**Kick-off: tunnel tug for material carts**

Our plant customers move loaded carts by hand or by forklift, in aisles shared with people. They want a low, self-driving tug that runs under a cart, couples itself, tows it, lets go and drives out. We plan 120 a year.

**Carts (existing, not to be changed)**
- Up to 1,000 kg gross, on their own castors.
- Free tunnel underneath: 500 mm wide, 310 mm high.
- Two hitch plates on the centreline, 1,540 mm apart, 20 mm thick, undersides 310 mm above the floor, bored for 30 mm tow pins.
- An ordinary cart rolls at 200 N. The worst needs 640 N to keep rolling and 964 N to start.

**Performance**
- 1 m/s forwards and backwards, without turning round.
- Sideways into bays with a cart on, at 0.25 m/s or more.
- 8 hours between charges, towing a quarter of the time.

**Limits**
- Length at most 2,600 mm, for the parking bays.
- Mass at most 350 kg, for the customers' goods lifts.

**Surroundings**
- Indoors, 5 to 40 °C, level concrete with dips and joints up to 8 mm. Floors are mopped.
- ISO 3691-4 applies. People walk in every direction of travel.

**Service**
- If a tug dies under a cart, one person must be able to free the cart without lifting it.
- Two fitters should exchange a failed drive within an hour.

**Cost**
- Aim for 20,000 euros in parts and labour per tug, with little money tied up in tooling.

Processes and suppliers are open. Please come back with a layout, the load cases and an honest list of what falls short.

## Design

**1. Grip, not power, sets the load case**

The cart stands on its own castors and adds no weight to our wheels. Starting the worst cart takes 964 N. At 0.324 m/s² the tug's own 330 kg adds 107 N, so the wheels must pass 1,071 N. An emergency stop at 1 m/s² takes 1,330 kg × 1 m/s² − 200 N of rolling drag = 1,130 N. I put 2,300 N on the driven wheels, which then need a grip of 0.49. The 350 kg limit leaves room for that weight, so a steel frame costs us nothing here.

A cart that rolled freely would push the pin with 1,000 N in that stop. I add about a quarter for play in the hitch and design for 1,270 N.

**2. Two swivelling drive modules**

- One central wheel pair would need 1,071 N × 0.075 m / 2 = 40 N m a wheel, and could not move a cart sideways without turning it.
- Two modules, 1,036 mm apart, share the work among four wheels and steer to 90°.
- A steering motor on each swivel would add two drives to the cost. Running a module's wheels against each other gives about 0.49 × 575 N × 0.377 m = 106 N m at the swivel, so there is none.

Each swivel is a sealed crossed roller ring, 55 × 120 × 15 mm. A 4:1 gear pair turns its absolute encoder. Rubber stops end the travel at 108°.

**3. Motors beside the axle**

Motor, reducer and wheel in line are 128 + 75 + 45 mm long. Two such sets make 496 mm, which fills the 500 mm tunnel before any bearing or housing. So the motors lie beside the axle beam and drive through spur gears 63 mm off the wheel axis.

- Needed at start: 1,071 N × 0.075 m / 4 = 20.1 N m a wheel.
- Given: 1.27 N m × 20 × 0.9 = 22.86 N m rated. The 20:1 is a 10:1 planetary reducer and a 21/42 gear pair.
- Top speed: 3,000 / 20 = 150 rpm, or 1.18 m/s on 150 mm wheels.
- The wheel's centre overhangs the outer 6205 bearing by 28 mm, with 44 mm between bearings. 575 N × 72 / 44 = 941 N. Tooth and side forces can about double that, which is still light for a 6205 with its static rating of 7,800 N.

**4. Soft springs, so dips do not steal grip**

Each module slides ±10 mm on four 30 mm posts, with two ball bushings a post, and its axle rocks ±3°. Four springs of 2.7 N/mm press it down with 200 N each. The module's own weight makes that about 1,150 N at the floor. Full droop costs 4 × 2.7 × 10 = 108 N, or 9%. Springs five times as stiff would lose nearly half. A screw over each spring pair sets the wheel load from above.

**5. Pins that rise on springs and are pulled down by a motor**

A spindle that drove the pin both ways would jam against a cart frame when the tug stops slightly off. Here two springs raise each pin, and a pin that misses its hole waits. A self-locking gearmotor turns a crank whose roller presses the pin down.

- The pin projects 60 mm and passes the hitch plate by 13 mm.
- Bending with the load at the plate's top: 1,270 N × 47 mm / 2,632 mm³ = 23 MPa.
- The crank's throw is 31.5 mm: half of 63 mm, which is the 60 mm stroke and 3 mm of clearance, so a snapping pin lands on its rubber buffer alone.
- Pulling down with 640 N still on the pin needs an estimated 13 N m. The motor gives 10 rated and 18 peak.
- A hand crank, reached with a 13 mm socket through the nose's scanner slot, lowers the pin without power.

**6. A hull from flat plate**

At 120 a year, press tools would not pay back. The frame is laser-cut S235: 4 mm side walls and noses, with 10 and 12 mm bulkheads and plates, welded. Most holes that must line up are drilled after welding or in jigs. The hoods are aluminium. Each makes less than 3 N m (under 2 kg at about 0.15 m), light enough for two 4 N m friction hinges. Cut edges can cut hands, so those of all covers are deburred and broken before coating.

Two steel blocks, 80 × 80 × 105 mm and 5.2 kg each, stand on the floor plate either side of the battery. This ballast brings the tug from 319 to 330 kg and steadies it when it tows sideways.

Other families:
- Gear cases and covers: sand-cast ductile iron, with draft and machining stock. Patterns are cheap.
- Shafts, pins and hubs: turned. Drive gears: hobbed and case-hardened.
- Bumpers: moulded EPDM. Treads: TPU moulded on to cast-iron wheels.

**7. Seeing people, and stopping**

A PL d scanner in each nose guards lengthwise travel and curves. A small PL b scanner in each side guards sideways travel and turns on the spot, at 0.3 m/s. The small units save money and depth. A safety controller picks fields and ramps from wheel speed and swivel angle. The bumpers give at most 13 mm, so they only back up the scanners.

**8. Power and cables**

A 51.2 V, 50 Ah battery lies between the modules, under the electronics tray. Motor cables rise through a lined 38 mm bore in each swivel and run round a slack loop. Data leads run along one wall of each half, the 24 V and safety trunks along the other. A varnished board in each end, above the castor plate, handles that end's pin motor, lights and limit switches.

**Bought**

Servo motors, reducers, bearings, swivel rings, ball bushings, encoders, castors, pin gearmotors, hinges, scanners, battery, servo drives, contactors and computer.

**Order of assembly**

1. Weld, drill and coat the frame.
2. Fit end boards, pin motors, releases and pins, then castors and rollers.
3. Build each module on the bench, raise it from below and fix it with four M10 screws.
4. Fit charging parts, ballast, nose fittings and side scanners, then battery and electronics tray. Plug in.
5. Set the wheel loads on scales. Fit deck, hoods and lid.

**Service**

- A module comes out whole, its springs held by shoulder screws.
- A motor comes off with both gear cases shut.
- Plugs on top of the units under the lid pull straight up.

**Check against the brief**

- Volume of 120: met by processes with little tooling.
- 1,000 kg, 640 N and 964 N: met lengthwise by torque. An emergency stop takes 1,130 N and a grip of 0.49, or 0.54 at full droop, which is to be tested. A wet floor may not give it, so speed and scanner fields must be set from loaded stops measured on a mopped floor.
- 1 m/s both ways: met by gearing, 1.18 m/s. The wet stops must still allow it.
- Sideways at 0.25 m/s: met at 0.3 m/s with an ordinary cart if the tug starts gently, **missed with the worst**. Only the castors stop the hull heeling. At 330 kg they hold (330 × 9.81 − 2,300) N × 0.14 m = 131 N m; 640 N at the hitch makes 205 N m. An ordinary cart makes 200 N × 0.32 m = 64 N m at steady speed, but about 100 N m in a 0.1 m/s² start, with the tug's own inertia. A freely rolling cart makes an estimated 108 N m in a 0.3 m/s² stop. Without ballast, at 319 kg, the castors would hold 116 N m, only 7% more than that. Gentler ramps would lengthen the stop and cannot free a cart that sticks, so the tug carries the ballast. For the worst cart even 350 kg falls short: (350 × 9.81 − 2,300) N × 0.14 m = 159 N m. Question to the buyer: can such carts enter their bays lengthwise?
- Tunnel: met, 452 mm wide and 290 mm high over the hinges with pins down.
- Hitch: met in nominal size, 29.95 mm pins 1,540 mm apart. Whether both pins find their holes unaided is to be tested, once the bores and spacing of the carts have been measured.
- Length: met, 2,342 mm.
- Mass: not shown yet. The estimate is 330 kg with ballast, only 20 kg under the limit. To be weighed.
- 8 hours: to be tested. About 130 W of electronics and 70 W of average towing with ordinary carts take 1.6 of 2.56 kWh. With nothing but the worst carts it would need about 2.8 kWh and fall short. Question to the buyer: do such days occur? They take an 80 Ah battery, which still holds 80 Ah × 51.2 V × 0.8 = 3.3 kWh when aged to 80%. Its fit in the bay, beside the ballast or in its place, must be checked.
- 8 mm dips: met with new treads, ±10 mm of travel. Tread wear and weld error use up the margin once they add up to 2 mm, so each hull's ride height must be measured and worn wheels changed by then.
- Temperature and mopping: to be tested.
- ISO 3691-4: **missed sideways**, where PL b guards people. PL d scanners must replace the small side ones, at a higher price and with deeper recesses, for which the electronics tray must make room. Lengthwise PL d is to be assessed.
- Freeing a cart: to be tested. The pins wind down by hand and an ordinary cart rolls off at 200 N. The worst, at 964 N to start, is too much for one person to push, so a forklift must draw it off. The wheel brakes need power to open; without it, jack screws under the lid lift the wheels once the cart is gone.
- Drive exchange in an hour: to be tested.
- 20,000 euros: not costed. Flat plate and no steering motors serve it; the larger side scanners do not.

Other weak spots: the pin springs should last about a million strokes, still to be tested. Nose and bumper rail are drilled apart and need a trial fit, and the bumper mould's shut-off needs a trial. The end board has a long crystal track, a shunt without an amplifier, and through-hole pins without thermal spokes. It must be laid out again with all three put right.

**To do next**

The model that follows doesn't have the PL d side scanners, their recesses, the new tray or the new end board yet. All four items hold up its release.

1. Redraw the side recesses, the electronics tray and the end board.
2. Weigh the tug.
3. Run the wet stops.
4. Get the buyer's two answers.

design.py (build123d, millimetres) builds the pieces and their assembly, and ends with product, the parts list, where each made piece names the folder of its shop programs. Its other words: bodies: what moves as one, the first standing still; joins: how the copies of a body hold; joints: a tree, each at 0 in the pose drawn; stops: copies that meet at the end of a range; couples: gears, screws, belts and cables; followers: pushed along until they touch; rolls: how it runs on the floor; springs: their two ends; cables: drawn only; order: each copy with the way it comes from, and how far; show: about six seconds of the product at work; along: threaded on before the wire is fixed; carries: the load of its use; yearly: how many are made in a year; spec: the ratings, loads, sizes and flows of such a product; drives: what moves each axis; tools: tool points with their payload. Part 1 of 5:

FILE: design.py
"""Two-way tunnel tug for carts of 1,000 kg: a welded hull on two sprung, swivelling drive modules, with two tow pins."""

from functools import cache
from math import acos, asin, atan2, cos, degrees, hypot, pi, radians, sin, tan

from build123d import *


# The robot repeats when turned half round. Sizes are those of the rear end, at +x; the front has the hatch.


def polar(r, angle, centre=(0, 0)):
    return (centre[0] + r * cos(radians(angle)), centre[1] + r * sin(radians(angle)))


def ring(d, count, start=0, centre=(0, 0)):
    return [polar(d / 2, start + 360 * k / count, centre) for k in range(count)]


def corners(x, y, centre=(0, 0)):
    return [(centre[0] + i * x, centre[1] + j * y) for i in (-1, 1) for j in (-1, 1)]


SIDES = (-1, 1)
PITCH = {2: 0.4, 3: 0.5, 4: 0.7, 5: 0.8, 6: 1, 8: 1.25, 10: 1.5, 12: 1.75, 16: 2}
CLEAR = {2: 2.4, 3: 3.4, 4: 4.5, 5: 5.5, 6: 6.6, 8: 9, 10: 11}
SINK = 2.24  # head of an ISO 10642 screw, in thread diameters
PRESS, LEAD_IN = 0.06, 0.6
PEG_SEAT_D = 7.97  # undersize reamer for a hardened 8 mm dowel
CLIP, CLIP_PLAY = (12, 23, 1.3), 0.3  # E-clip DIN 6799 12: groove, outside, thickness
ROD_CLIP = (10, 20, 1.2)  # E-clip DIN 6799 10
WIDE_WASHER, WASHER_12 = (6.4, 18, 1.6), (13, 24, 2.5)  # ISO 7093, ISO 7089: bore, outside, thickness
WAVE_WASHER = (13, 18, 6)  # a wave spring of five turns as fitted: 12 free, 2 solid, so it takes up the scatter of plate and coat
CLINCH_D = 4.2  # shank of a self-clinching nut M3

# Hull
DECK_Z, SKIN_T = 283, 3
TOP_Z = DECK_Z - SKIN_T
HALF_W, WALL_T, SKIRT_Z, EDGE_R = 220, 4, 18, 9
INNER_W = HALF_W - WALL_T
UNDER_Z = TOP_Z - WALL_T
FLANGE_Y, FLANGE_PAD = 158, (715, 135)  # the wall's top flange, wider under roller and hinge
CORNER_X, NOSE_X, CHAMFER = 990, 1146, 30
NOSE_Y = HALF_W - (NOSE_X - CORNER_X) * tan(radians(CHAMFER))
NOSE_Z, SLOT_Z, BROW_Z = 29, 177, 217
SEAM_X, GAP, CHEEK_X, SLOT_X = 857, 0.5, 954, 976
MODULE_X, PIN_X = 518, 770
ARCH_FOOT, ARCH_TOP, ARCH_Z = 132, 70, 167
GUSSET_X, GUSSET_T, GUSSET_Y, GUSSET_FOOT, GUSSET_TOP = 152, 6, 168, (186, 63), 205  # behind the wall, either side of each arch
SIDE_SLOT_L, SIDE_SLOT_Z = 408, (178, 220)
STATUS_SLOT, STATUS_Z = (40, 7), 154.5
LASHING_HOLE, LASHING_D = (623, 159), 7
FINGER_NOTCH, FINGER_NOTCH_X = (15, 10), -963.5
LIGHT_Z, LIGHT_H, LIGHT_SIDE, LIGHT_NOSE = 135, 10, 55, 83
BUMPER_H, BUMPER_OUT, BUMPER_SIDE, BUMPER_X, BUMPER_HEEL_R = 20, 25, 6, 940, 2
BUMPER_WALL, BUMPER_RAIL, HOLLOW_FROM, RIB_PITCH = 3, (4, 13), 55, 30  # the bumper is hollow, and hangs on a rail
BUMPER_RAIL_Z = NOSE_Z + BUMPER_H - BUMPER_WALL - BUMPER_RAIL[1] / 2
BUMPER_SCREW_Y, BUMPER_SCREW_S = (-75, 0, 75), (80, 150)  # across the end face and along the chamfers
TAPE_T, TAPE_H = 2, 10  # tape switch on the rail
WINDOW, WINDOW_Z = (90, 28), 111
LENS_D, LENS_Z = 19, 147
LENS_SCREWS = corners(16.5, 16.5, (0, LENS_Z))
CAMERA_SCREWS = [(s * 58, 127) for s in SIDES]
ANTENNA_S, ANTENNA_Z = 48, 72
TAPE_HOLE, TAPE_HOLE_D = (-105, BUMPER_RAIL_Z), 5

# Deck, lid and hoods
LID = (1394, 354)
LID_SCREWS = [(x, s * 168) for x in (-555, 0, 555) for s in SIDES]
DECK_SCREWS = [(s * 38, 192) for s in SIDES]
CART_SENSOR_X, CART_SENSOR_Y, CART_HOLE_D = 557, 21, 32
PULL_X, PULL, PULL_WELL, PULL_SCREW_Y = 313, (58, 98, 5), (30, 74), 43
PADDLE = (22, 33)
HINGE_Y, HINGE, KNUCKLE_R, HOOD_OPEN = 156, (36, 40, 4), 3.5, 144
HINGE_HOLES = [(11, s * 12) for s in SIDES]
HINGE_Z = DECK_Z + KNUCKLE_R
HOOD_T = 2.5
HATCH_X, HATCH, HATCH_NOTCH = 970, (180, 312), (16, 20)
HATCH_SCREWS = [(HATCH_X + k * 52, s * 149) for k in (-1, 0, 1) for s in SIDES]
STOP_Z, STOP_RECESS, STOP_DEPTH = 243, (68, 42), 12
PANEL_HOLE_D = 22.5  # IEC 60947-5-1 mounting hole
SHELF_SCREW_IN, SHELF_BACK = 14, SLOT_X - 1
RELEASE_Y, RELEASE_KEY_D = -90, 20  # a socket wrench reaches the pin release through the back of the scanner slot
BUTTON_Y, BUTTON_D = (-190, -160), 16  # reset and brake release, beside it
SEAM_SEAL = (10, 268, 10)  # foam strip under the hood's seam
ROLLER_Y, ROLLER_D, ROLLER_H, ROLLER_NOTCH_D = 196, 60, 13, 70

# Frame inside the hull
PLATE_T, HEAVY_T = 10, 12
BAY_X, END_X = 281, 842
FLOOR_T, NOSE_FLOOR_T, RAIL_W = 12, 6, 20
MODULE_PLATE, MODULE_PLATE_Z = (340, 280), 247
MODULE_PLATE_TOP = MODULE_PLATE_Z + HEAVY_T
MODULE_RAIL_X, MODULE_RAIL_W, MODULE_SCREW_Y = 145, 50, 95
EYE_Y = 135  # M12 eye bolts go into the module rails here to lift the robot
BRIDGE_X, BRIDGE_Z, BRIDGE_HOLE_D = 722, 252, 50
BRIDGE_TOP = BRIDGE_Z + HEAVY_T
CASTER_H, CASTER_PLATE_T, CASTER_PLATE_X = 100, 12, (770, 975)
CASTER_TOP = CASTER_H + CASTER_PLATE_T
CASTER_X, CASTER_Y, CASTER_HOLES = 890, 160, corners(22, 37)
CASTER_D, CASTER_TRAIL = 63, 20
LEDGE_W = 22
BUSH_HOLE_D, TRUNK_Y, TRUNK_Z = 38, 185, 228
MOTOR_WAY_Z, MOTOR_WAY_Y, MOTOR_LEAD_PITCH = 215, 24, 22

# Tow pin
PIN_D, PIN_STROKE = 30, 60
GUIDE_D, GUIDE_L, GUIDE_FLANGE_D, GUIDE_FLANGE_T = 45, 64, 74, 10  # flanged plain bearing with the mounting sizes of an LMF30
GUIDE_SCREWS, BLOCK_SCREWS = ring(60, 4), corners(35, 35)
BLOCK_W, BLOCK_H, BLOCK_HOLE_D = 90, TOP_Z - BRIDGE_TOP, 8
BLOCK_DOWELS, BLOCK_DOWEL = [(s * 20, s * 38) for s in SIDES], (5, 16)
BUFFER_T, LIFT_T, LIFT_REACH, LIFT_W = 4, 8, 52, 280
LIFT_Z = DECK_Z - GUIDE_L - BUFFER_T
OVERRUN = 3  # cam roller and rod clips stand clear of the raised lift plate, so that a pin that snaps up into a hitch lands on its buffer alone
RODS, ROD_D = [(20, s * 62) for s in SIDES], 12
ROD_SLOT = (ROD_D + 0.2, ROD_D + 3)  # the rod on the switches' side guides the lift plate in a greased slot; the other runs free
ROD_CLIPS = (CASTER_TOP + 2, LIFT_Z + OVERRUN)  # rods, springs and lift plate are clipped together on the bench
PIN_SPRING_Z = ROD_CLIPS[0] + ROD_CLIP[2] + WASHER_12[2]
THROW, CAM_ROLLER_D, CRANK_X = (PIN_STROKE + OVERRUN) / 2, 16, PIN_X + LIFT_REACH + 2
CRANK_Z = LIFT_Z + OVERRUN + CAM_ROLLER_D / 2 - THROW
CRANK_T, CRANK_SET_Z, CRANK_BORE, CRANK_KEYWAY = 8, 12.5, 12, (4, 7.8)  # DIN 6885
PIN_MOTOR_SCREWS, CAM_STUD = corners(16, 16), (6, 16)
KEY_HOLE, KEY_HOLE_D = (0, -hypot(*PIN_MOTOR_SCREWS[0])), 9  # a hex key reaches the motor's screws through the crank
FLAG, FLAG_Y, FLAG_SCREWS = (30, 16, 3), -125, [(s * 10, 0) for s in SIDES]  # the switches' target, on the lift plate's edge
PIN_SWITCHES = [(FLAG_Y, LIFT_Z - LIFT_T / 2 - drop) for drop in (0, PIN_STROKE)]  # up, down
SWITCH_GAP = 1.5  # of pin and limit switches, which are assured to 3.2; the flag's play makes it 1 to 2
SWITCH_X = PIN_X + LIFT_REACH + FLAG[2] + SWITCH_GAP
PIN_SPRING = {"wire": 1.5, "outer": 21, "active_coils": 12, "free_length": 128, "fitted_length": LIFT_Z - LIFT_T - PIN_SPRING_Z}
PIN_SPIGOT_D, PIN_SPIGOT_L, PIN_FLAT = 18, 13, 7.5
PIN_GROOVE = (CLIP[0], -LIFT_T - CLIP_PLAY - CLIP[2] - 0.05, -LIFT_T - CLIP_PLAY)

# Pin release: a hand crank that presses the lift plate down, and rests past centre at both ends
RELEASE_THROW, RELEASE_PAST, RELEASE_DOWEL = 40, 10, (8, 30)
RELEASE_Z, RELEASE_END = LIFT_Z - PIN_STROKE + RELEASE_DOWEL[0] / 2 + RELEASE_THROW, SLOT_X - 6
RELEASE_D, RELEASE_SHANK_D, RELEASE_FLAT, RELEASE_HEX, RELEASE_THREAD = 12, 18, 4.5, (13, 12), 14
ARM_W, ARM_T, ARM_STOP_R, ARM_STOP_D = 20, 8, 22, 10
ARM_X = END_X - ARM_T - 0.1
ARM_STOPS = [polar(ARM_STOP_R, s * (90 + RELEASE_PAST + degrees(asin((ARM_W + ARM_STOP_D) / 2 / ARM_STOP_R))), (RELEASE_Y, RELEASE_Z)) for s in SIDES]

# Wheel and its drive. Stations run outward along the axle from the module's centre.
WHEEL_D, WHEEL_W, WHEEL_FACE, RIM_D = 150, 45, 211, 136
AXLE_Z, WHEEL_BACK = WHEEL_D / 2, WHEEL_FACE - WHEEL_W
WHEEL_SCREWS, WHEEL_DOWELS = ring(36, 6, 40), ring(36, 2, 10)
WHEEL_SCREW_SEAT = WHEEL_FACE - 6.5
CASE_BACK, NUT_FLOOR, INNER_SEAT, REDUCER_FACE, CHAMBER_FLOOR, COVER_FACE = 96, 99.5, 109, 118, 125, 152
CASE_TOP, END_FLOAT = COVER_FACE, 0.2
CORD_D, CORD_GROOVE = 1.5, (2, 1.15)  # O-ring and its groove in the cover
COVER_T, OUTER_SEAT, SEAL_SEAT, BOSS_END, BOSS_D = 8, 168, 173, 180, 68
BEARING_6205, BEARING_6002, SEAL = (25, 52, 15), (15, 32, 9), (35, 47, 7)
SHAFT_END, FLANGE_BACK, FLANGE_FACE, FLANGE_D = 101, 181, 197, 50
GEAR_MODULE, GEAR_TEETH, PINION_TEETH, GEAR_W, PINION_W, BACKLASH = 2, 42, 21, 16, 18, 0.08
MOTOR_X = GEAR_MODULE * (GEAR_TEETH + PINION_TEETH) / 2
GEAR_HUB_D, GEAR_HUB_L = 40, 4
GEAR_L = GEAR_W + 2 * GEAR_HUB_L
SPACER_L = (OUTER_SEAT - INNER_SEAT - 2 * BEARING_6205[2] - GEAR_L) / 2
GEAR_AT, PINION_AT = INNER_SEAT + BEARING_6205[2] + SPACER_L, 129
GEAR_KEY, GEAR_KEYWAY, KEYSEAT_DEPTH, PINION_KEYWAY = (8, 7, 22), (8, 15.8), 4, (5, 9.3)  # DIN 6885
CASE_R, CHAMBER_R, CASE_BOSS = (56, 42), (46, 32), (92, 60)
DRAFT, CAST_R, PAD_D, PAD_H, SPOT_FACE = 1.2, 3, 62, 1.5, (10, 1.6)
SEAM_R, CORD_R = [r - 4 for r in CASE_R], [r + 2 for r in CHAMBER_R]
FLANK = degrees(acos((CASE_R[0] - CASE_R[1]) / MOTOR_X))
COVER_SCREWS = [p for s in SIDES for p in (polar(SEAM_R[0], s * 150), polar(SEAM_R[0], s * 100), polar(sum(SEAM_R) / 2, s * FLANK, (MOTOR_X / 2, 0)), polar(SEAM_R[1], s * 45, (MOTOR_X, 0)))]
COVER_DOWELS = [(-SEAM_R[0], 0), (MOTOR_X + SEAM_R[1], 0)]
CASE_SCREWS, CASE_DOWELS, CASE_SCREW_SEAT = [(0, s * 36) for s in SIDES], [(s * 9, s * 26) for s in SIDES], 116.5
REDUCER_SPIGOT_D, REDUCER_SCREWS, REDUCER_RATIO = 40, ring(52, 4, 45), 10  # 60 mm planetary reducer
MOTOR_W, MOTOR_SPIGOT_D, MOTOR_SHAFT_D, MOTOR_SCREWS = 60, 50, 14, ring(70, 4, 45)  # 60 mm servo flange
MOTOR_FACE, BRAKE_AT, ENCODER_AT, MOTOR_END = 43, -30, -62, -85
MOTOR_SOCKETS, PLUG_UP, PLUG_L = {"power": (-7, BRAKE_AT - 16, 16), "signal": (11, ENCODER_AT - 12, 15)}, 45, 42  # across, station and plug diameter; they face along the motor
SOCKET_L, SOCKET_D, PLUG_GRIP = 16, 12, 7

# Rocking beam, swivel and suspension
BEAM_T, BEAM_H = 30, 90
PIVOT_D, PIVOT_BUSH_D, ROCK, ROCK_STOP_UP, ROCK_HOLE_D = 16, 22, 3, 30, 11.15
LUG_X, LUG_T, LUG_W, LUG_R = 17, 10, 80, 20
LUG_SCREWS = corners(LUG_X + LUG_T / 2, 26)
LUG_DOWELS = corners(LUG_X + LUG_T / 2, 35)
BEAM_TIE_Y, BEAM_TIE_SCREW_Y = 46, 58
HUB_Z, HUB_T, RING_Z, LUG_SCREW_SEAT = 138, 12, 152, 145
HUB_BORE, LINER_BORE = 44, 38
SWIVEL_RING, RACE_D = (55, 120, 15), 82  # crossed roller ring RU85
INNER_TAPS, OUTER_SCREWS, RING_CBORE = ring(65, 8), ring(105, 8, 22.5), 5.4
INNER_SCREWS = INNER_TAPS[::2]  # the lugs cover the other four
ANGLE_MODULE, HUB_TEETH, ANGLE_TEETH = 1.5, 104, 26
ENCODER_X = ANGLE_MODULE * (HUB_TEETH + ANGLE_TEETH) / 2
ENCODER_SCREWS = [(ENCODER_X, s * 24) for s in SIDES]
ANGLE_PINION_W, ANGLE_SET_Z = 10, 14
SWIVEL, LIMIT_AT = 108, 105  # a module works to 90 degrees and steers 5 beyond; the peg trips a switch from about 100, and holds it to the stop
PEG_R, PEG_D, PEG_L, PEG_Z, STOP_BUSH_D, STOP_BUSH_L = 69, 8, 24, HUB_Z + 1, 17, 9
SWIVEL_STOPS = [polar(PEG_R, s * (180 - SWIVEL - 2 * degrees(asin((PEG_D + STOP_BUSH_D) / 4 / PEG_R)))) for s in SIDES]
LIMIT_SWITCHES, LIMIT_Z = [polar(PEG_R, s * (180 - LIMIT_AT)) for s in SIDES], PEG_Z + PEG_L + SWITCH_GAP
FIXTURE_HOLES = corners(111, 32)
JACK_HOLES = [(-s * 20, s * 104) for s in SIDES]  # two M8 screws put in here lift the braked wheels, so that a robot without power can be pushed
JACK_STOWAGE = [(0, s * 126) for s in SIDES]
FLOAT_Z, FLOAT_PLATE, FLOAT_RECESS, FLOAT_OPENING = 165, (250, 236), 2, 86
POST_X, POST_Y, POST_D, POST_SEAT, TRAVEL = 78, 78, 30, 2, 10
POSTS = corners(POST_X, POST_Y)
BALL_BUSHING = (POST_D, 40, 50)  # KH3050, static rating 2,700 N; the lower one of a post carries 930 N in an emergency stop and 590 N in a start
SLIDE_BUSH_D, SLIDE_BUSH_L, SLIDE_BUSH_Z, SLIDE_COLLAR = 48, 2 * BALL_BUSHING[2], 159, (53, 3)
POST_Z, BUMP_Z = SLIDE_BUSH_Z - TRAVEL, SLIDE_BUSH_Z + SLIDE_BUSH_L + TRAVEL
CAP_D, CAP_TOP, CAP_SPIGOT, CAP_SCREWS = 80, TOP_Z - 2, (54, 4), ring(66, 4, 45)  # the bushings rise through the module plate into the cap that holds their post
CAP_SCREW_CBORE, CAP_SCREW_SEAT = 11, CAP_TOP - 6.5
DROOP_SCREWS, DROOP_SCREW, DROOP_HEAD = [(-x, y) for x, y in JACK_HOLES], (10, 90, 8, 13), (16, 7)  # ISO 7379: shoulder and its length, thread and its length
DROOP_SEAT = MODULE_PLATE_Z - DROOP_SCREW[1] + TRAVEL - FLOAT_Z
# Each pair of springs stands under a bar. With the lid off and the wheels on scales, its screw sets 575 N a wheel, and has 7 mm (9%) either way for welds, springs and tread wear.
PRELOAD_SCREWS, PRELOAD_SCREW, PRELOAD_OUT = [(0, s * POST_Y) for s in SIDES], (16, 35), 10
SPRING_BAR_T, SPRING_BAR_W, SPRING_BAR_EYE = 8, 28, (52, 68)
SPRING_Z, SPRING_BAR_Z = FLOAT_Z + HEAVY_T, MODULE_PLATE_Z - PRELOAD_OUT - SPRING_BAR_T
MODULE_SPRING = {"wire": 4, "outer": 62, "active_coils": 5, "free_length": 127, "fitted_length": SPRING_BAR_Z - SPRING_Z}  # 200 N at 2.7 N/mm: the whole travel changes a wheel's load by 9%

# Scanners and cameras
SCANNER, SCANNER_HEAD = (60, 56, 52), (34, 34)
SIDE_SCANNER_Y, NOSE_SCANNER_X = 187, 1045
NOSE_SCANNER, NOSE_SCANNER_H, NOSE_SCAN_PLANE = (80, 80, 50), 95, 67  # a PL d safety scanner; it scans in the middle of the slot
NOSE_BRACKET_DROP = SLOT_Z - SKIN_T - (SLOT_Z + BROW_Z) / 2 + NOSE_SCAN_PLANE
NOSE_BRACKET_HOLES, NOSE_SCANNER_SCREWS = corners(58, 28), corners(30, 30)
BRACKET_T, BRACKET_DROP, BRACKET_W = 2, 46, 40
BRACKET_SCREWS, SCANNER_SCREWS = [(s * 48, 0) for s in SIDES], [(s * 20, 0) for s in SIDES]
RECESS_L, RECESS_FRONT, RECESS_BACK, RECESS_BACK_W, RECESS_H = 206, 207, 149, 48, 46
RECESS_SEAM, RECESS_NOTCH = (54, 181, 2), (45, 195, 3)
RECESS_SCREWS = [(s * 20, 190) for s in SIDES]
DEPTH_CAMERA, DEPTH_SCREW_Y = (90, 25, 25), 22.5

# Electrics
BATTERY, BATTERY_FEET = (480, 250, 150), corners(249, 90)
BATTERY_Z = SKIRT_Z + FLOOR_T
CHARGE_AT, CHARGE_BLOCK, CHARGE_SCREW_X = (-130, -170), (80, 40), 52
CHARGE_BOX_AT, CHARGE_BOX, CHARGE_BOX_FEET = (-236, -158), (60, 56, 110), [(s * 36, 8) for s in SIDES]
BALLAST, BALLAST_Y, BALLAST_SCREWS = (105, 80, 80), 171, [(s * 35, 146) for s in SIDES]  # the screws stand clear of the wall's top flange
TRAY, TRAY_Z, TRAY_T = (556, 280), 187, 6
TRAY_TOP = TRAY_Z + TRAY_T
TRAY_SCREWS = corners(BAY_X - RAIL_W / 2, 110)
DRIVE_X, DRIVE, DRIVE_FEET = 145, (110, 150, 45), corners(40, 81)
COMPUTER, COMPUTER_FEET, COMPUTER_PORT_Z, COMPUTER_PORT_PITCH = (100, 116, 62), corners(56, 38), 53, 19
CONVERTER_AT, CONVERTER, CONVERTER_FEET = (-175, -116), (140, 48, 40), [(s * 76, 0) for s in SIDES]
BUFFER_UNIT_AT, BUFFER_UNIT, BUFFER_UNIT_FEET = (150, -168), (140, 70, 80), [(s * 76, 22) for s in SIDES]
SAFETY_AT, SAFETY, SAFETY_FEET = (165, -116), (170, 48, 45), [(s * 91, 0) for s in SIDES]
PRECHARGE_AT, PRECHARGE, PRECHARGE_FEET = (-220, 118), (56, 40, 45), [(s * 34, 0) for s in SIDES]
JUNCTION_AT, JUNCTION, JUNCTION_FEET = (1012, -85), (60, 130, 28), [(0, s * 71) for s in SIDES]
CONTACTORS, CONTACTOR_FEET, CONTACTOR_H, CONTACTOR_STUD = [(-80, 116), (-145, 116)], corners(18, 18), 50, (10, 8, 12)  # stud: off centre, diameter, height
# Round plugs: diameter, length and socket. Flat plugs: across, high and long. Angled plugs: diameter, the cable's height over the case, the tail's reach and the socket.
ROUND_PLUGS = {"Drive power plug": (MOTOR_SOCKETS["power"][2], PLUG_L, SOCKET_D), "Straight plug": (MOTOR_SOCKETS["signal"][2], PLUG_L, SOCKET_D), "Antenna plug": (9, 22, 6)}
FLAT_PLUGS, FLAT_NOSE = {"Ethernet plug": (15, 12, 36), "USB plug": (16, 8, 34), "Supply plug": (17, 12, 30)}, 9
ANGLED_PLUGS, ANGLED_SOCKET_L = {"Angled plug": (15, 20, 30, SOCKET_D), "Trunk plug": (20, 26, 36, 16), "Power plug": (18, 22, 34, SOCKET_D)}, 10
BREAKER_AT, RAIL_FEET = (10, 100), [(0, s * 28) for s in SIDES]
BOARD_T, STANDOFF_H = 1.6, 8
HUB_BOARD_AT, HUB_BOARD, HUB_BOARD_HOLES = (-8, -100), (130, 76), corners(60, 33)
HUB_PLUGS = {"buffer": (42, -30), "safety": (20, -30), "supply": (-6, -30), "battery": (-42, -30), "computer": (42, 30), "rear": (20, 30), "drives": (-4, 30), "front": (-28, 30)}
SUPPLY_POLES = {"plus": -3.6, "minus": 3.6}  # of the XT60 plug
END_BOARD_X, END_BOARD = 912, (104, 208)
END_BOARD_HOLES = [(s * 47, y) for s in SIDES for y in (-80, -5, 80)]
END_PLUGS = {"cart 1": (-38, -96), "cart 2": (-21, -96), "encoder": (-4, -96), "limit 1": (13, -96), "limit 2": (30, -96), "pin down": (-12, -66), "crank": (14, -66),
             "trunk": (-12, -42), "key": (23, 35), "sounder": (23, 68), "motor": (-28, 96), "light 1": (46, -62), "enable": (46, -24), "light 2": (46, 62)}
PANEL_Z, PANEL_X, PANEL_W, PANEL_FLANGE = 245, 970, 280, 267
PANEL_SCREWS = [(s * 128, 259) for s in SIDES]
PANEL_DEVICES = [(END_BOARD_X + END_PLUGS["key"][0], y) for y in (END_PLUGS["key"][1], END_PLUGS["sounder"][1], 101)]
DISPLAY_AT, DISPLAY, DISPLAY_SCREWS = (922, -50), (86, 126, 20), corners(34, 54)

# Turned pieces: rows of (diameter, z, chamfer) up the outside, and up the bore.
SEAT_D, HOUSING_D, FLOATING_D = BEARING_6205[0] + 0.01, BEARING_6205[1] - 0.01, BEARING_6205[1] + 0.02  # k5, K7, and H7 for the inboard bearing
SHAFT = ([(SEAT_D, SHAFT_END, 1.2), (SEAT_D, OUTER_SEAT), (SEAL[0], OUTER_SEAT, 1.5), (SEAL[0], FLANGE_BACK), (FLANGE_D - 0.03, FLANGE_BACK, 0.5), (FLANGE_D - 0.03, FLANGE_FACE, 0.5)], [])
SHAFT_RELIEF = (22.8, INNER_SEAT - 1.5, INNER_SEAT + 1.5)
WHEEL = ([(RIM_D, WHEEL_BACK), (RIM_D, WHEEL_FACE)], [(116, WHEEL_BACK, 1), (116, FLANGE_FACE - 2), (FLANGE_D, FLANGE_FACE - 2, 0.5), (FLANGE_D, FLANGE_FACE), (0, FLANGE_FACE)])
TREAD = ([(WHEEL_D, WHEEL_BACK, 1.5), (WHEEL_D, WHEEL_FACE, 1.5)], [(RIM_D, WHEEL_BACK), (RIM_D, WHEEL_FACE)])
GEAR_TIP_D, GEAR_RIM = GEAR_MODULE * (GEAR_TEETH + 2), (GEAR_HUB_L, GEAR_HUB_L + GEAR_W)
GEAR = ([(GEAR_HUB_D, 0, 0.5), (GEAR_HUB_D, GEAR_RIM[0]), *[(GEAR_TIP_D, z) for z in GEAR_RIM], (GEAR_HUB_D, GEAR_RIM[1]), (GEAR_HUB_D, GEAR_L, 0.5)], [(25.04, 0, 0.5), (25.04, GEAR_L, 0.5)])
PINION = ([(GEAR_MODULE * (PINION_TEETH + 2), 0), (GEAR_MODULE * (PINION_TEETH + 2), PINION_W)], [(14.02, 0, 0.5), (14.02, PINION_W, 0.5)])
GEAR_SPACER = ([(32, 0, 0.3), (32, SPACER_L, 0.3)], [(25.2, 0, 0.3), (25.2, SPACER_L, 0.3)])
# A bronze bush's bore closes by its interference when it is pressed in.
PIVOT_BUSH = ([(PIVOT_BUSH_D + PRESS, 2, 0.5), (PIVOT_BUSH_D + PRESS, BEAM_T / 2), (30, BEAM_T / 2), (30, LUG_X - 0.1, 0.3)], [(PIVOT_D + PRESS, 2, 0.5), (PIVOT_D + PRESS, LUG_X - 0.1, 0.5)])
PIVOT_END = LUG_X + LUG_T
PIVOT_PIN = ([(PIVOT_D - 0.06, -PIVOT_END - 4, 0.8), (PIVOT_D - 0.06, PIVOT_END), (22, PIVOT_END), (22, PIVOT_END + 3, 0.5)], [])
PIVOT_GROOVE = (CLIP[0], -PIVOT_END - CLIP_PLAY - CLIP[2] - 0.05, -PIVOT_END - CLIP_PLAY)
HUB_TIP_D = ANGLE_MODULE * (HUB_TEETH + 2)
HUB = ([(HUB_TIP_D, HUB_Z), (HUB_TIP_D, HUB_Z + HUB_T), (RACE_D - 1, HUB_Z + HUB_T), (RACE_D - 1, RING_Z), (SWIVEL_RING[0] - 0.03, RING_Z), (SWIVEL_RING[0] - 0.03, RING_Z + 3, 0.5)], [(HUB_BORE, HUB_Z, 0.5), (HUB_BORE, RING_Z + 3, 0.5)])
HUB_LINER = ([(HUB_BORE + 0.1, HUB_Z, 0.6), (HUB_BORE + 0.1, RING_Z + 3), (50, RING_Z + 3), (50, RING_Z + 6, 0.5)], [(LINER_BORE, HUB_Z, 1.5), (LINER_BORE, RING_Z + 6, 2)])
ANGLE_TIP_D = ANGLE_MODULE * (ANGLE_TEETH + 2)
ANGLE_PINION = ([(ANGLE_TIP_D, 0), (ANGLE_TIP_D, ANGLE_PINION_W), (18, ANGLE_PINION_W), (18, 18, 0.5)], [(6, 0), (6, 18)])
COLLAR_Z = SPRING_Z - SLIDE_BUSH_Z
SLIDE_FIT, SLIDE_RELIEF = 0.05, 0.03  # the bore is turned wider where the press fit closes it
SLIDE_BUSH = ([(SLIDE_BUSH_D + SLIDE_FIT, 0, 0.6), (SLIDE_BUSH_D + SLIDE_FIT, COLLAR_Z), (SLIDE_COLLAR[0], COLLAR_Z), (SLIDE_COLLAR[0], COLLAR_Z + SLIDE_COLLAR[1], 0.6),
               (SLIDE_BUSH_D, COLLAR_Z + SLIDE_COLLAR[1]), (SLIDE_BUSH_D, SLIDE_BUSH_L, 0.6)],
              [(BALL_BUSHING[1] + SLIDE_RELIEF, 0, 0.5), (BALL_BUSHING[1] + SLIDE_RELIEF, COLLAR_Z), (BALL_BUSHING[1], COLLAR_Z + SLIDE_COLLAR[1]), (BALL_BUSHING[1], SLIDE_BUSH_L, 0.5)])
POST_L = BUMP_Z + POST_SEAT - POST_Z
POST = ([(POST_D, 0, 0.6), (POST_D, POST_L, 0.5)], [])
CAP_FOOT, CAP_BORE = MODULE_PLATE_TOP - CAP_SPIGOT[1], SLIDE_BUSH_D + 2
POST_CAP = ([(CAP_SPIGOT[0] - 0.05, CAP_FOOT, 0.5), (CAP_SPIGOT[0] - 0.05, MODULE_PLATE_TOP), (CAP_D, MODULE_PLATE_TOP, 0.5), (CAP_D, CAP_TOP, 0.5)],
            [(CAP_BORE, CAP_FOOT, 0.5), (CAP_BORE, BUMP_Z), (POST_D + 0.04, BUMP_Z, 0.3), (POST_D + 0.04, BUMP_Z + POST_SEAT), (CLEAR[10], BUMP_Z + POST_SEAT), (CLEAR[10], CAP_TOP, (10 * SINK - CLEAR[10]) / 2)])
PIN_L = DECK_Z + PIN_STROKE - LIFT_Z
TOW_PIN = ([(PIN_SPIGOT_D - 0.05, -PIN_SPIGOT_L, 1), (PIN_SPIGOT_D - 0.05, 0), (PIN_D - 0.07, 0, 1), (PIN_D - 0.07, PIN_L, 1.5)], [])  # as ground; the chrome adds 0.02
ROD_L = ROD_CLIPS[1] + 4.5 - CASTER_TOP
PIN_ROD = ([(ROD_D, 0, 0.5), (ROD_D, ROD_L, 1)], [])
ROD_GROOVES = [(ROD_CLIP[0], z - CASTER_TOP, z - CASTER_TOP + ROD_CLIP[2] + 0.05) for z in ROD_CLIPS]
RELEASE_SHOULDER = END_X + PLATE_T + WAVE_WASHER[2] - ARM_X
RELEASE_SHAFT = ([(RELEASE_D - 0.1, 0, 0.5), (RELEASE_D - 0.1, RELEASE_SHOULDER), (RELEASE_SHANK_D, RELEASE_SHOULDER, 0.3), (RELEASE_SHANK_D, RELEASE_END - ARM_X - RELEASE_HEX[1], 0.5),
                  (15, RELEASE_END - ARM_X - RELEASE_HEX[1]), (15, RELEASE_END - ARM_X, 1)], [])
CRANK = ([(76, 0, 0.5), (76, CRANK_T, 0.5), (26, CRANK_T), (26, 17, 0.5)], [(CRANK_BORE, 0), (CRANK_BORE, 17)])
ROLLER_Z = TOP_Z - 0.5 - ROLLER_H
# The roller hangs on its bearing by a shoulder, and the cap keeps it from rising.
ROLLER_SEAT_D, ROLLER_SEAT_L = BEARING_6002[1] - 0.1, BEARING_6002[2]
ROLLER = ([(ROLLER_D, 0, 1), (ROLLER_D, ROLLER_H, 0.5)], [(ROLLER_SEAT_D, 0, 0.5), (ROLLER_SEAT_D, ROLLER_SEAT_L), (27, ROLLER_SEAT_L), (27, ROLLER_H)])
CAP_STEP, CAP_END = ROLLER_Z + ROLLER_SEAT_L - DECK_Z, ROLLER_Z + 0.3 - DECK_Z
ROLLER_CAP = ([(BEARING_6002[0] - 0.01, CAP_END, 0.5), (BEARING_6002[0] - 0.01, CAP_STEP), (20, CAP_STEP), (20, -SKIN_T), (57, -SKIN_T), (57, 0, 1)], [(8.5, CAP_END), (8.5, 0, (8 * SINK - 8.5) / 2)])
ROLLER_SPACER_H = ROLLER_Z - BRIDGE_TOP
ROLLER_SPACER = ([(20, 0, 0.3), (20, ROLLER_SPACER_H, 0.3)], [(8.5, 0), (8.5, ROLLER_SPACER_H)])


# ---------------------------------------------------------------- sketches and features that several pieces share

UP = (Align.CENTER, Align.CENTER, Align.MIN)
DOWN = (Align.CENTER, Align.CENTER, Align.MAX)
CUT, FLIP = Mode.SUBTRACT, Rot(180, 0, 0)


def outline(points):
    """A polygon; a third number rounds that corner."""
    area = sum(a[0] * b[1] - b[0] * a[1] for a, b in zip(points, points[1:] + points[:1]))
    with BuildSketch() as sketch:
        Polygon(*[p[:2] for p in (points if area > 0 else points[::-1])], align=None)
        for x, y, r in (p for p in points if len(p) > 2):
            fillet(sketch.vertices().sort_by_distance((x, y, 0))[0], r)
    return sketch.sketch


def broken(points):
    """A closed list of (r, z, chamfer) with its chamfers drawn in."""
    out = []
    for before, (r, z, *c), after in zip(points[-1:] + points[:-1], points, points[1:] + points[:1]):
        for other in (before, after) if c else ():
            run = hypot(other[0] - r, other[1] - z)
            out.append((r + (other[0] - r) * c[0] / run, z + (other[1] - z) * c[0] / run))
        out += [] if c else [(r, z)]
    return out


def half_section(rows):
    outside, bore = ([(d / 2, *rest) for d, *rest in part] for part in rows)
    top = [] if bore and bore[-1][0] else [(0, outside[-1][1])]
    return broken(outside + top + (bore[::-1] or [(0, outside[0][1])]))


def section(rows):
    """The sketch that a turned piece is revolved from."""
    return Plane.XZ * outline(half_section(rows))


def groove(d, z0, z1):
    return Plane.XZ * outline([(d / 2, z0), (d, z0), (d, z1), (d / 2, z1)])


def pilot_depth(d, depth):
    return depth + 2 * PITCH[d]


@cache
def blind_hole(d, depth, thread=0):
    """A drilled hole with its point, down from the origin; with thread, tapped that deep."""
    core = d - PITCH[d] if thread else d
    rows = [(0, 0), (d / 2, 0), *([(d / 2, -thread), (core / 2, -thread)] if thread else []), (core / 2, -depth), (0, -depth - core / 2 / tan(radians(59)))]
    with BuildPart() as hole:
        revolve(Plane.XZ * outline(rows), Axis.Z)
    return hole.part


def tapped_hole(d, depth):
    return blind_hole(d, pilot_depth(d, depth), depth)


def aim(point, way):
    """A place at point whose z points along way."""
    return Location(Plane(origin=point, z_dir=way))


def nose_line(inset):
    """Corner and tip of the nose's plan, inset from the outside."""
    return (CORNER_X - inset * tan(radians(CHAMFER / 2)), HALF_W - inset), (NOSE_X - inset, NOSE_Y - inset * tan(radians(45 - CHAMFER / 2)))


def on_chamfer(s, inset, side=1):
    """The point s along the nose's chamfer from its corner, inset from the outside."""
    x, y = polar(-inset, 90 - CHAMFER, polar(s, -CHAMFER, (CORNER_X, HALF_W)))
    return (x, side * y)


def both_sides(half):
    """An outline from its half at +y."""
    return half + [(p[0], -p[1], *p[2:]) for p in half[::-1]]


def strip(line, t):
    """The section of a strip bent along its centre line, with an inside radius of one thickness."""
    ways = [atan2(b[1] - a[1], b[0] - a[0]) for a, b in zip(line, line[1:])]
    turns = [(b - a + pi) % (2 * pi) - pi for a, b in zip(ways[:1] + ways, ways + ways[-1:])]
    faces = [[(*polar(side * t / 2 / cos(turn / 2), degrees(way + turn / 2) + 90, p), *([t if turn * side > 0 else 2 * t] if abs(turn) > 1e-6 else []))
              for p, way, turn in zip(line, ways[:1] + ways, turns)] for side in SIDES]
    return outline(faces[0] + faces[1][::-1])


def flange(a, b, z, t, r, way, leg):
    """A flange folded square on the edge a-b of a sheet that lies to its left. z: the sheet's face inside the bend;
    way: 1 up, -1 down; leg: its outline as (along the edge, beyond the bend)."""
    along = (Vector(*b) - Vector(*a)).normalized()
    out, up = along.cross(Vector(0, 0, 1)), Vector(0, 0, way)
    start, end = Vector(*a, z), Vector(*b, z)
    edge = Face(Wire.make_polygon([start, end, end - up * t, start - up * t]))
    bend = Solid.revolve(edge, 90, Axis(start + up * r, out.cross(up)))
    return bend.fuse(Solid.extrude(Face(Wire.make_polygon([start + out * r + along * u + up * (r + v) for u, v in leg])), out * t))


def teeth(module, count):
    """Involute spur teeth at 20 degrees, the first on +x."""
    pitch = module * count / 2
    base, root, tip = pitch * cos(radians(20)), pitch - 1.25 * module, pitch + module
    involute = lambda r: tan(acos(min(base / r, 1))) - acos(min(base / r, 1))
    half = lambda r: degrees((pi * module / 2 - BACKLASH) / 2 / pitch + involute(pitch) - involute(r))
    low = max(base, root)
    radii = (low, (low + tip) / 2, tip)
    flank = [Edge.make_three_point_arc(*[polar(r, side * half(r)) for r in radii]) for side in SIDES]
    flank += [Edge.make_line(polar(root, side * half(low)), polar(low, side * half(low))) for side in SIDES if low > root]
    land = Edge.make_three_point_arc(polar(tip, -half(tip)), (tip, 0), polar(tip, half(tip)))
    gap = Edge.make_three_point_arc(polar(root, half(low)), polar(root, 180 / count), polar(root, 360 / count - half(low)))
    face = Face(Wire([edge.rotate(Axis.Z, 360 * k / count) for k in range(count) for edge in (*flank, land, gap)]))
    return face if face.normal_at().Z > 0 else -face


def case_plan(radii):
    """The gear case's outline: an arc round the wheel shaft, an arc round the pinion and their tangents."""
    big, small = ([polar(r, a, (x, 0)) for a in (FLANK, middle, -FLANK)] for r, x, middle in zip(radii, (0, MOTOR_X), (180, 0)))
    with BuildSketch() as sketch:
        with BuildLine():
            ThreePointArc(*big)
            Line(big[2], small[2])
            ThreePointArc(*small[::-1])
            Line(small[0], big[0])
        make_face()
    return sketch.sketch


def circles(d, points):
    with BuildSketch() as sketch:
        with Locations(*points):
            Circle(d / 2)
    return sketch.sketch


def turned(rows):
    with BuildPart() as piece:
        revolve(section(rows), Axis.Z)
    return piece.part


def sleeve(bore, outside, length, start=0):
    return turned(([(outside, start), (outside, start + length)], [(bore, start), (bore, start + length)]))


def shifted(points, x=0, y=0):
    return [(p[0] + x, p[1] + y) for p in points]


def half_turned(points):
    """Points of the rear end, and their twins at the front."""
    return points + [(-x, -y) for x, y in points]


def at_height(points, z):
    return [(x, y, z) for x, y in points]


HINGE_SCREWS = {leaf: [(SEAM_X + leaf * x, s * HINGE_Y + y) for s in SIDES for x, y in HINGE_HOLES] for leaf in SIDES}
SHELF_SCREWS = [(NOSE_X - SHELF_SCREW_IN, y) for y in (-103, -88, 0, 88, 103)] + [on_chamfer(90, SHELF_SCREW_IN, s) for s in SIDES]
NOSE_BRACKET_SCREWS = [(NOSE_SCANNER_X + y, x) for x, y in NOSE_BRACKET_HOLES]
CART_SENSORS = [(CART_SENSOR_X, s * CART_SENSOR_Y) for s in SIDES]
ROLLERS = [(PIN_X, s * ROLLER_Y) for s in SIDES]
MODULE_SCREWS = corners(MODULE_RAIL_X, MODULE_SCREW_Y)
POST_CAP_SCREWS = [p for post in POSTS for p in shifted(CAP_SCREWS, *post)]
CASTERS = [(CASTER_X, s * CASTER_Y) for s in SIDES]
CASTER_SCREWS = [p for c in CASTERS for p in shifted(CASTER_HOLES, *c)]
CHARGE_SCREWS = [(CHARGE_AT[0] + s * CHARGE_SCREW_X, CHARGE_AT[1]) for s in SIDES]
UNIT_SCREWS = (half_turned(shifted(DRIVE_FEET, DRIVE_X)) + COMPUTER_FEET + shifted(CONVERTER_FEET, *CONVERTER_AT) + shifted(SAFETY_FEET, *SAFETY_AT)
               + shifted(PRECHARGE_FEET, *PRECHARGE_AT) + [p for c in CONTACTORS for p in shifted(CONTACTOR_FEET, *c)])
CHARGE_BOX_SCREWS, JUNCTION_SCREWS = shifted(CHARGE_BOX_FEET, *CHARGE_BOX_AT), shifted(JUNCTION_FEET, *JUNCTION_AT)
BUFFER_UNIT_SCREWS = shifted(BUFFER_UNIT_FEET, *BUFFER_UNIT_AT)
# Places on the outside of the nose, each with the way that it faces
BUMPER_SCREWS = ([((NOSE_X, y, BUMPER_RAIL_Z), (1, 0, 0)) for y in BUMPER_SCREW_Y]
                 + [((*on_chamfer(along, 0, s), BUMPER_RAIL_Z), (*polar(1, s * (90 - CHAMFER)), 0)) for s in SIDES for along in BUMPER_SCREW_S])
TAPE_WAY = ((NOSE_X, *TAPE_HOLE), (1, 0, 0))
RAIL_SCREWS = shifted(RAIL_FEET, *BREAKER_AT)
WALL_TAPS = {4: [p for p in LID_SCREWS if p[1] < 0], 3: [(s * x, y) for s in SIDES for x, y in HINGE_SCREWS[-1] if y < 0] + [(x, -y) for x, y in DECK_SCREWS]}
WALL_SINKS = [(x, -y) for x, y in RECESS_SCREWS]
SUNK_HOLE = {2: 2.4, 3: 3.4, 4: 4.8, 6: 9.5}  # wide enough to leave a land under a countersink in 3 mm sheet

# ---------------------------------------------------------------- the welded frame

@cache
def make_side_wall():
    end, shoulder, seam = nose_line(WALL_T)[0][0], TOP_Z - EDGE_R, SEAM_X - GAP
    half = [(end, SKIRT_Z), (end, SLOT_Z), (CHEEK_X - 2 * GAP, SLOT_Z), (seam, shoulder)]
    arch = outline([(-ARCH_FOOT, SKIRT_Z), (ARCH_FOOT, SKIRT_Z), (ARCH_TOP, ARCH_Z, 8), (-ARCH_TOP, ARCH_Z, 8)])
    pad_x, pad_y = FLANGE_PAD
    top = [(seam, EDGE_R - HALF_W), (seam, -pad_y), (pad_x, -pad_y, 5), (pad_x, -FLANGE_Y, 5)]
    with BuildPart() as wall:
        with BuildSketch(Plane.XZ.offset(INNER_W)):
            add(outline(half + [(-x, z) for x, z in half[::-1]]))
            with Locations(*[(s * MODULE_X, 0) for s in SIDES]):
                add(arch, mode=CUT)
            with Locations((0, sum(SIDE_SLOT_Z) / 2)):
                RectangleRounded(SIDE_SLOT_L, SIDE_SLOT_Z[1] - SIDE_SLOT_Z[0], 2, mode=CUT)
            with Locations((0, STATUS_Z)):
                Rectangle(*STATUS_SLOT, mode=CUT)
            with Locations(*[(s * CORNER_X, LIGHT_Z) for s in SIDES]):
                Rectangle(2 * LIGHT_SIDE, LIGHT_H + GAP, mode=CUT)
            with Locations((FINGER_NOTCH_X, SLOT_Z - FINGER_NOTCH[1] / 2)):
                Rectangle(*FINGER_NOTCH, mode=CUT)
            add(circles(LASHING_D, [(s * LASHING_HOLE[0], LASHING_HOLE[1]) for s in SIDES]), mode=CUT)
        extrude(amount=WALL_T)
        with BuildSketch(Plane.XY.offset(UNDER_Z)):
            add(outline(top + [(-p[0], *p[1:]) for p in top[::-1]]))
            for d, points in WALL_TAPS.items():
                add(circles(d, points), mode=CUT)
        extrude(amount=WALL_T)
        add(flange((-seam, EDGE_R - HALF_W), (seam, EDGE_R - HALF_W), UNDER_Z, WALL_T, EDGE_R - WALL_T, -1, [(0, 0), (2 * seam, 0), (2 * seam - 5, 1), (5, 1)]))
        with BuildSketch(Plane.XY.offset(BRIDGE_TOP)):
            with Locations(*[(s * PIN_X, -ROLLER_Y - ROLLER_NOTCH_D / 2) for s in SIDES]):
                SlotCenterToCenter(ROLLER_NOTCH_D, ROLLER_NOTCH_D, rotation=90)
        extrude(amount=TOP_Z - BRIDGE_TOP, mode=CUT)
        with Locations(*at_height(WALL_SINKS, TOP_Z)):
            CounterSinkHole(SUNK_HOLE[4] / 2, SINK * 4 / 2, WALL_T, 90)
    return wall.part


@cache
def make_gusset():
    foot_y, knee = GUSSET_FOOT
    with BuildPart() as gusset:
        extrude(outline([(-INNER_W, SKIRT_Z), (-foot_y, SKIRT_Z), (-GUSSET_Y, knee), (-GUSSET_Y, GUSSET_TOP, 20), (-INNER_W, GUSSET_TOP)]), GUSSET_T)
    return gusset.part


@cache
def make_nose():
    start = WALL_T * tan(radians(CHAMFER / 2))
    with BuildPart() as nose:
        with BuildSketch(Plane.XY.offset(NOSE_Z)):
            add(strip(both_sides([on_chamfer(start, WALL_T / 2), nose_line(WALL_T / 2)[1]]), WALL_T))
        extrude(amount=SLOT_Z - NOSE_Z)
        with BuildSketch(Plane.YZ.offset(NOSE_X)):
            with Locations((0, WINDOW_Z)):
                SlotOverall(*WINDOW)
            add(circles(LENS_D, [(0, LENS_Z)]))
            add(circles(TAPE_HOLE_D, [TAPE_HOLE]))
        extrude(amount=-WALL_T, mode=CUT)
        for d, points in ((2, LENS_SCREWS), (3, CAMERA_SCREWS)):
            with Locations(*[aim((NOSE_X, y, z), (1, 0, 0)) for y, z in points]):
                CounterSinkHole(SUNK_HOLE[d] / 2, SINK * d / 2, WALL_T, 90)
        for s in SIDES:
            with Locations(Pos(*on_chamfer(0, 0, s), LIGHT_Z) * Rot(0, 0, -s * CHAMFER)):
                Box(2 * LIGHT_NOSE, 4 * WALL_T, LIGHT_H + GAP, mode=CUT)
        with Locations(aim((*on_chamfer(ANTENNA_S, 0, -1), ANTENNA_Z), (*polar(1, CHAMFER - 90), 0))):
            Hole(6.25, WALL_T)
        with Locations(*[aim(*screw) for screw in BUMPER_SCREWS]):
            Hole(CLEAR[4] / 2, WALL_T)
    return nose.part


@cache
def make_nose_floor():
    corner, tip = nose_line(WALL_T)
    with BuildPart() as floor:
        with BuildSketch():
            add(outline(both_sides([(CASTER_PLATE_X[1], INNER_W), corner, (*tip, 6)])))
            add(circles(4, JUNCTION_SCREWS), mode=CUT)
        extrude(amount=NOSE_FLOOR_T)
    return floor.part


@cache
def make_splash_wall():
    """Shuts the nose off from the castors, and props the castor plate."""
    with BuildPart() as wall:
        with BuildSketch():
            with Locations((0, (NOSE_Z + CASTER_H) / 2)):
                Rectangle(2 * INNER_W, CASTER_H - NOSE_Z)
        extrude(amount=HEAVY_T)
    return wall.part


@cache
def make_ledge():
    inside = WALL_T + LEDGE_W
    with BuildPart() as ledge:
        with BuildSketch():
            add(outline(both_sides([(*nose_line(WALL_T)[1], 6), on_chamfer(20, WALL_T), on_chamfer(20, inside), (*nose_line(inside)[1], 6)])))
            add(circles(3, SHELF_SCREWS), mode=CUT)
        extrude(amount=WALL_T)
    return ledge.part


def bulkhead_outline(low):
    return outline([(-INNER_W, low), (INNER_W, low), (INNER_W, UNDER_Z, 8), (-INNER_W, UNDER_Z, 8)])


TRUNK_WAYS = [(s * TRUNK_Y, TRUNK_Z) for s in SIDES]
MOTOR_WAYS = [(s * MOTOR_WAY_Y, MOTOR_WAY_Z) for s in SIDES]


@cache
def make_bulkhead():
    with BuildPart() as plate:
        with BuildSketch():
            add(bulkhead_outline(SKIRT_Z))
            add(circles(BUSH_HOLE_D, TRUNK_WAYS + MOTOR_WAYS), mode=CUT)
        extrude(amount=PLATE_T)
    return plate.part


@cache
def make_end_bulkhead():
    with BuildPart() as plate:
        with BuildSketch():
            add(bulkhead_outline(CASTER_TOP))
            add(circles(BUSH_HOLE_D, TRUNK_WAYS), mode=CUT)
            add(circles(17, [(0, CRANK_Z)]), mode=CUT)
            add(circles(RELEASE_D, [(RELEASE_Y, RELEASE_Z)]), mode=CUT)
            add(circles(6, ARM_STOPS), mode=CUT)
            add(circles(CLEAR[4], shifted(PIN_MOTOR_SCREWS, 0, CRANK_Z)), mode=CUT)
            add(circles(12, PIN_SWITCHES), mode=CUT)
            add(circles(5, PANEL_SCREWS), mode=CUT)
        extrude(amount=PLATE_T)
    return plate.part


@cache
def make_floor_plate():
    with BuildPart() as plate:
        with BuildSketch():
            Rectangle(2 * BAY_X, 2 * INNER_W)
            with Locations(CHARGE_AT):
                RectangleRounded(CHARGE_BLOCK[0] + 1, CHARGE_BLOCK[1] + 1, 3, mode=CUT)
            add(circles(6, BATTERY_FEET), mode=CUT)
            add(circles(4, CHARGE_SCREWS + CHARGE_BOX_SCREWS + BUFFER_UNIT_SCREWS), mode=CUT)
            add(circles(8, half_turned(BALLAST_SCREWS)), mode=CUT)
        extrude(amount=FLOOR_T)
    return plate.part


@cache
def make_ballast():
    """Loads the castors, which keep the hull from heeling when it tows sideways."""
    with BuildPart() as ballast:
        with BuildSketch():
            with Locations((0, BALLAST_Y)):
                Rectangle(*BALLAST[:2])
            add(circles(CLEAR[8], BALLAST_SCREWS), mode=CUT)
        extrude(amount=BALLAST[2])
    return ballast.part


RAIL_TAPS = [(0, y) for x, y in TRAY_SCREWS if x > 0]


@cache
def make_tray_rail():
    with BuildPart() as rail:
        with BuildSketch():
            Rectangle(RAIL_W, TRAY[1])
            add(circles(5, RAIL_TAPS), mode=CUT)
        extrude(amount=PLATE_T)
    return rail.part


MODULE_PLATE_TAPS = {6: POST_CAP_SCREWS, 8: JACK_STOWAGE + DROOP_SCREWS, PRELOAD_SCREW[0]: PRELOAD_SCREWS}


@cache
def make_module_plate():
    """The top of a drive module, which comes out as one with it."""
    (x, y), end = [v / 2 for v in MODULE_PLATE], FLOAT_PLATE[1] / 2
    with BuildPart() as plate:
        with BuildSketch():
            add(outline(both_sides([(x, end, 8), (60, y, 30), (-60, y, 30), (-x, end, 8)])))
            for d, points in ((CLEAR[10], MODULE_SCREWS), (CLEAR[8], JACK_HOLES), (CLEAR[6], FIXTURE_HOLES), (CAP_SPIGOT[0], POSTS), (30, shifted(CART_SENSORS, -MODULE_X)), *MODULE_PLATE_TAPS.items()):
                add(circles(d, points), mode=CUT)
            with Locations((-40, 0)):
                RectangleRounded(80, 72, 20, mode=CUT)  # a hand reaches the motor cables here
        extrude(amount=HEAVY_T)
    return plate.part


MODULE_RAIL_TAPS = {d: [(0, s * y) for s in SIDES] for d, y in ((10, MODULE_SCREW_Y), (12, EYE_Y))}


@cache
def make_module_rail():
    with BuildPart() as rail:
        with BuildSketch():
            Rectangle(MODULE_RAIL_W, 2 * INNER_W)
            for d, points in MODULE_RAIL_TAPS.items():
                add(circles(d, points), mode=CUT)
        extrude(amount=HEAVY_T)
    return rail.part


@cache
def make_pin_bridge():
    with BuildPart() as plate:
        with BuildSketch():
            with Locations(((BRIDGE_X + END_X) / 2 - PIN_X, 0)):
                Rectangle(END_X - BRIDGE_X, 2 * INNER_W)
            Circle(BRIDGE_HOLE_D / 2, mode=CUT)
            add(circles(6, BLOCK_SCREWS), mode=CUT)
            add(circles(BLOCK_DOWEL[0], BLOCK_DOWELS), mode=CUT)
            add(circles(8, shifted(ROLLERS, -PIN_X)), mode=CUT)
        extrude(amount=HEAVY_T)
    return plate.part


SET_SCREW_WAY = (CRANK_X + CRANK_SET_Z, 0)  # a straight key reaches the crank's set screw from below


@cache
def make_caster_plate():
    with BuildPart() as plate:
        with BuildSketch():
            with Locations((sum(CASTER_PLATE_X) / 2, 0)):
                Rectangle(CASTER_PLATE_X[1] - CASTER_PLATE_X[0], 2 * INNER_W)
            add(circles(8, CASTER_SCREWS), mode=CUT)
            add(circles(CLEAR[6], shifted(RODS, PIN_X)), mode=CUT)
            add(circles(3, shifted(END_BOARD_HOLES, END_BOARD_X)), mode=CUT)
            add(circles(CLEAR[8], [SET_SCREW_WAY]), mode=CUT)
        extrude(amount=CASTER_PLATE_T)
    return plate.part


# ---------------------------------------------------------------- covers

DECK_SINKS = {6: half_turned(shifted(BLOCK_SCREWS, PIN_X)), 3: half_turned(DECK_SCREWS)}


@cache
def make_deck():
    with BuildPart() as deck:
        with BuildSketch():
            Rectangle(2 * (SEAM_X - GAP), 2 * (HALF_W - EDGE_R))
            RectangleRounded(LID[0] + 2 * GAP, LID[1] + 2 * GAP, 8.5, mode=CUT)
            add(circles(ROLLER_NOTCH_D, half_turned(ROLLERS)), mode=CUT)
            add(circles(GUIDE_FLANGE_D + 2 * GAP, half_turned([(PIN_X, 0)])), mode=CUT)
            add(circles(CLEAR[3], half_turned(HINGE_SCREWS[-1])), mode=CUT)
        extrude(amount=SKIN_T)
        for d, points in DECK_SINKS.items():
            with Locations(*at_height(points, SKIN_T)):
                CounterSinkHole(SUNK_HOLE[d] / 2, SINK * d / 2, SKIN_T, 90)
    return deck.part


PULL_SCREWS = corners(PULL_X, PULL_SCREW_Y)


@cache
def make_lid():
    with BuildPart() as lid:
        with BuildSketch():
            RectangleRounded(*LID, 8)
            add(circles(CART_HOLE_D, half_turned(CART_SENSORS)), mode=CUT)
            with Locations(*half_turned([(PULL_X, 0)])):
                RectangleRounded(PULL_WELL[0] + GAP, PULL_WELL[1] + GAP, 3, mode=CUT)
            add(circles(CLEAR[3], PULL_SCREWS), mode=CUT)
        extrude(amount=SKIN_T)
        with Locations(*at_height(LID_SCREWS, SKIN_T)):
            CounterSinkHole(SUNK_HOLE[4] / 2, SINK * 4 / 2, SKIN_T, 90)
    return lid.part


def hood_plan():
    corner, tip = nose_line(EDGE_R)
    return both_sides([(SEAM_X + GAP, corner[1]), corner, tip])[::-1]


@cache
def make_hood():
    plan, r, relief = hood_plan(), EDGE_R - HOOD_T, 1
    shoulder = TOP_Z - EDGE_R
    brow, cheek = shoulder - BROW_Z, shoulder - SLOT_Z
    blunt, sharp = (r * tan(radians(a / 2)) + relief - 0.2 for a in (CHAMFER, 90 - CHAMFER))  # legs reach on to close the corners
    with BuildPart() as hood:
        with BuildSketch(Plane.XY.offset(TOP_Z - HOOD_T)):
            add(outline(plan))
            with Locations((HATCH_X, 0)):
                RectangleRounded(HATCH[0] - 8, HATCH[1] - 26, 8, mode=CUT)
            with Locations((NOSE_X - 54, 0)):
                RectangleRounded(40, 210, 8, mode=CUT)  # lightens the hood for its hinges
            add(circles(CLINCH_D, HATCH_SCREWS + HINGE_SCREWS[1]), mode=CUT)
        extrude(amount=HOOD_T)
        for k, reach in enumerate(((0, blunt), (blunt, sharp), (sharp, sharp), (sharp, blunt), (blunt, 0))):
            a, b = Vector(*plan[k]), Vector(*plan[k + 1])
            step = (b - a).normalized() * relief
            a, b = a + step * bool(reach[0]), b - step * bool(reach[1])
            run = (b - a).length
            if all(reach):
                leg = [(-reach[0], 0), (run + reach[1], 0), (run + reach[1], brow), (-reach[0], brow)]
            else:
                x0 = SEAM_X + GAP
                leg = [(0, 0), (run + blunt, 0), (run + blunt, brow), (SLOT_X - x0, brow), (SLOT_X - x0, cheek), (CHEEK_X - x0, cheek)]
                leg = [(run - u, v) for u, v in leg] if k else leg
            add(flange((a.X, a.Y), (b.X, b.Y), TOP_Z - HOOD_T, HOOD_T, r, -1, leg))
        with BuildSketch(Plane.YZ.offset(NOSE_X)):
            with Locations((0, STOP_Z)):
                SlotOverall(*STOP_RECESS)
        extrude(amount=-HOOD_T, mode=CUT)
    return hood.part


@cache
def make_hood_plate(hatch=False):
    with BuildPart() as plate:
        with BuildSketch():
            add(outline(hood_plan()))
            add(circles(CLEAR[3], HINGE_SCREWS[1]), mode=CUT)
            if hatch:
                with Locations((HATCH_X, 0)):
                    RectangleRounded(HATCH[0] + 2 * GAP, HATCH[1] + 2 * GAP, 5.5, mode=CUT)
        extrude(amount=SKIN_T)
    return plate.part


def make_front_hood_plate():
    return make_hood_plate(True)


def make_rear_hood_plate():
    return make_hood_plate(False)


@cache
def make_hatch():
    with BuildPart() as hatch:
        with BuildSketch():
            RectangleRounded(*HATCH, 5)
            with Locations((HATCH[0] / 2, 0)):
                RectangleRounded(2 * HATCH_NOTCH[0], HATCH_NOTCH[1], 2, mode=CUT)
        extrude(amount=SKIN_T)
        with Locations(*at_height(shifted(HATCH_SCREWS, -HATCH_X), SKIN_T)):
            CounterSinkHole(SUNK_HOLE[3] / 2, SINK * 3 / 2, SKIN_T, 90)
    return hatch.part


def hat(half_width, depth, brim):
    """Centre line of a hat section whose brims lie under y = 0."""
    y = -BRACKET_T / 2
    half = [(half_width + brim, y), (half_width, y), (half_width, y - depth)]
    return half + [(-x, z) for x, z in half[::-1]]
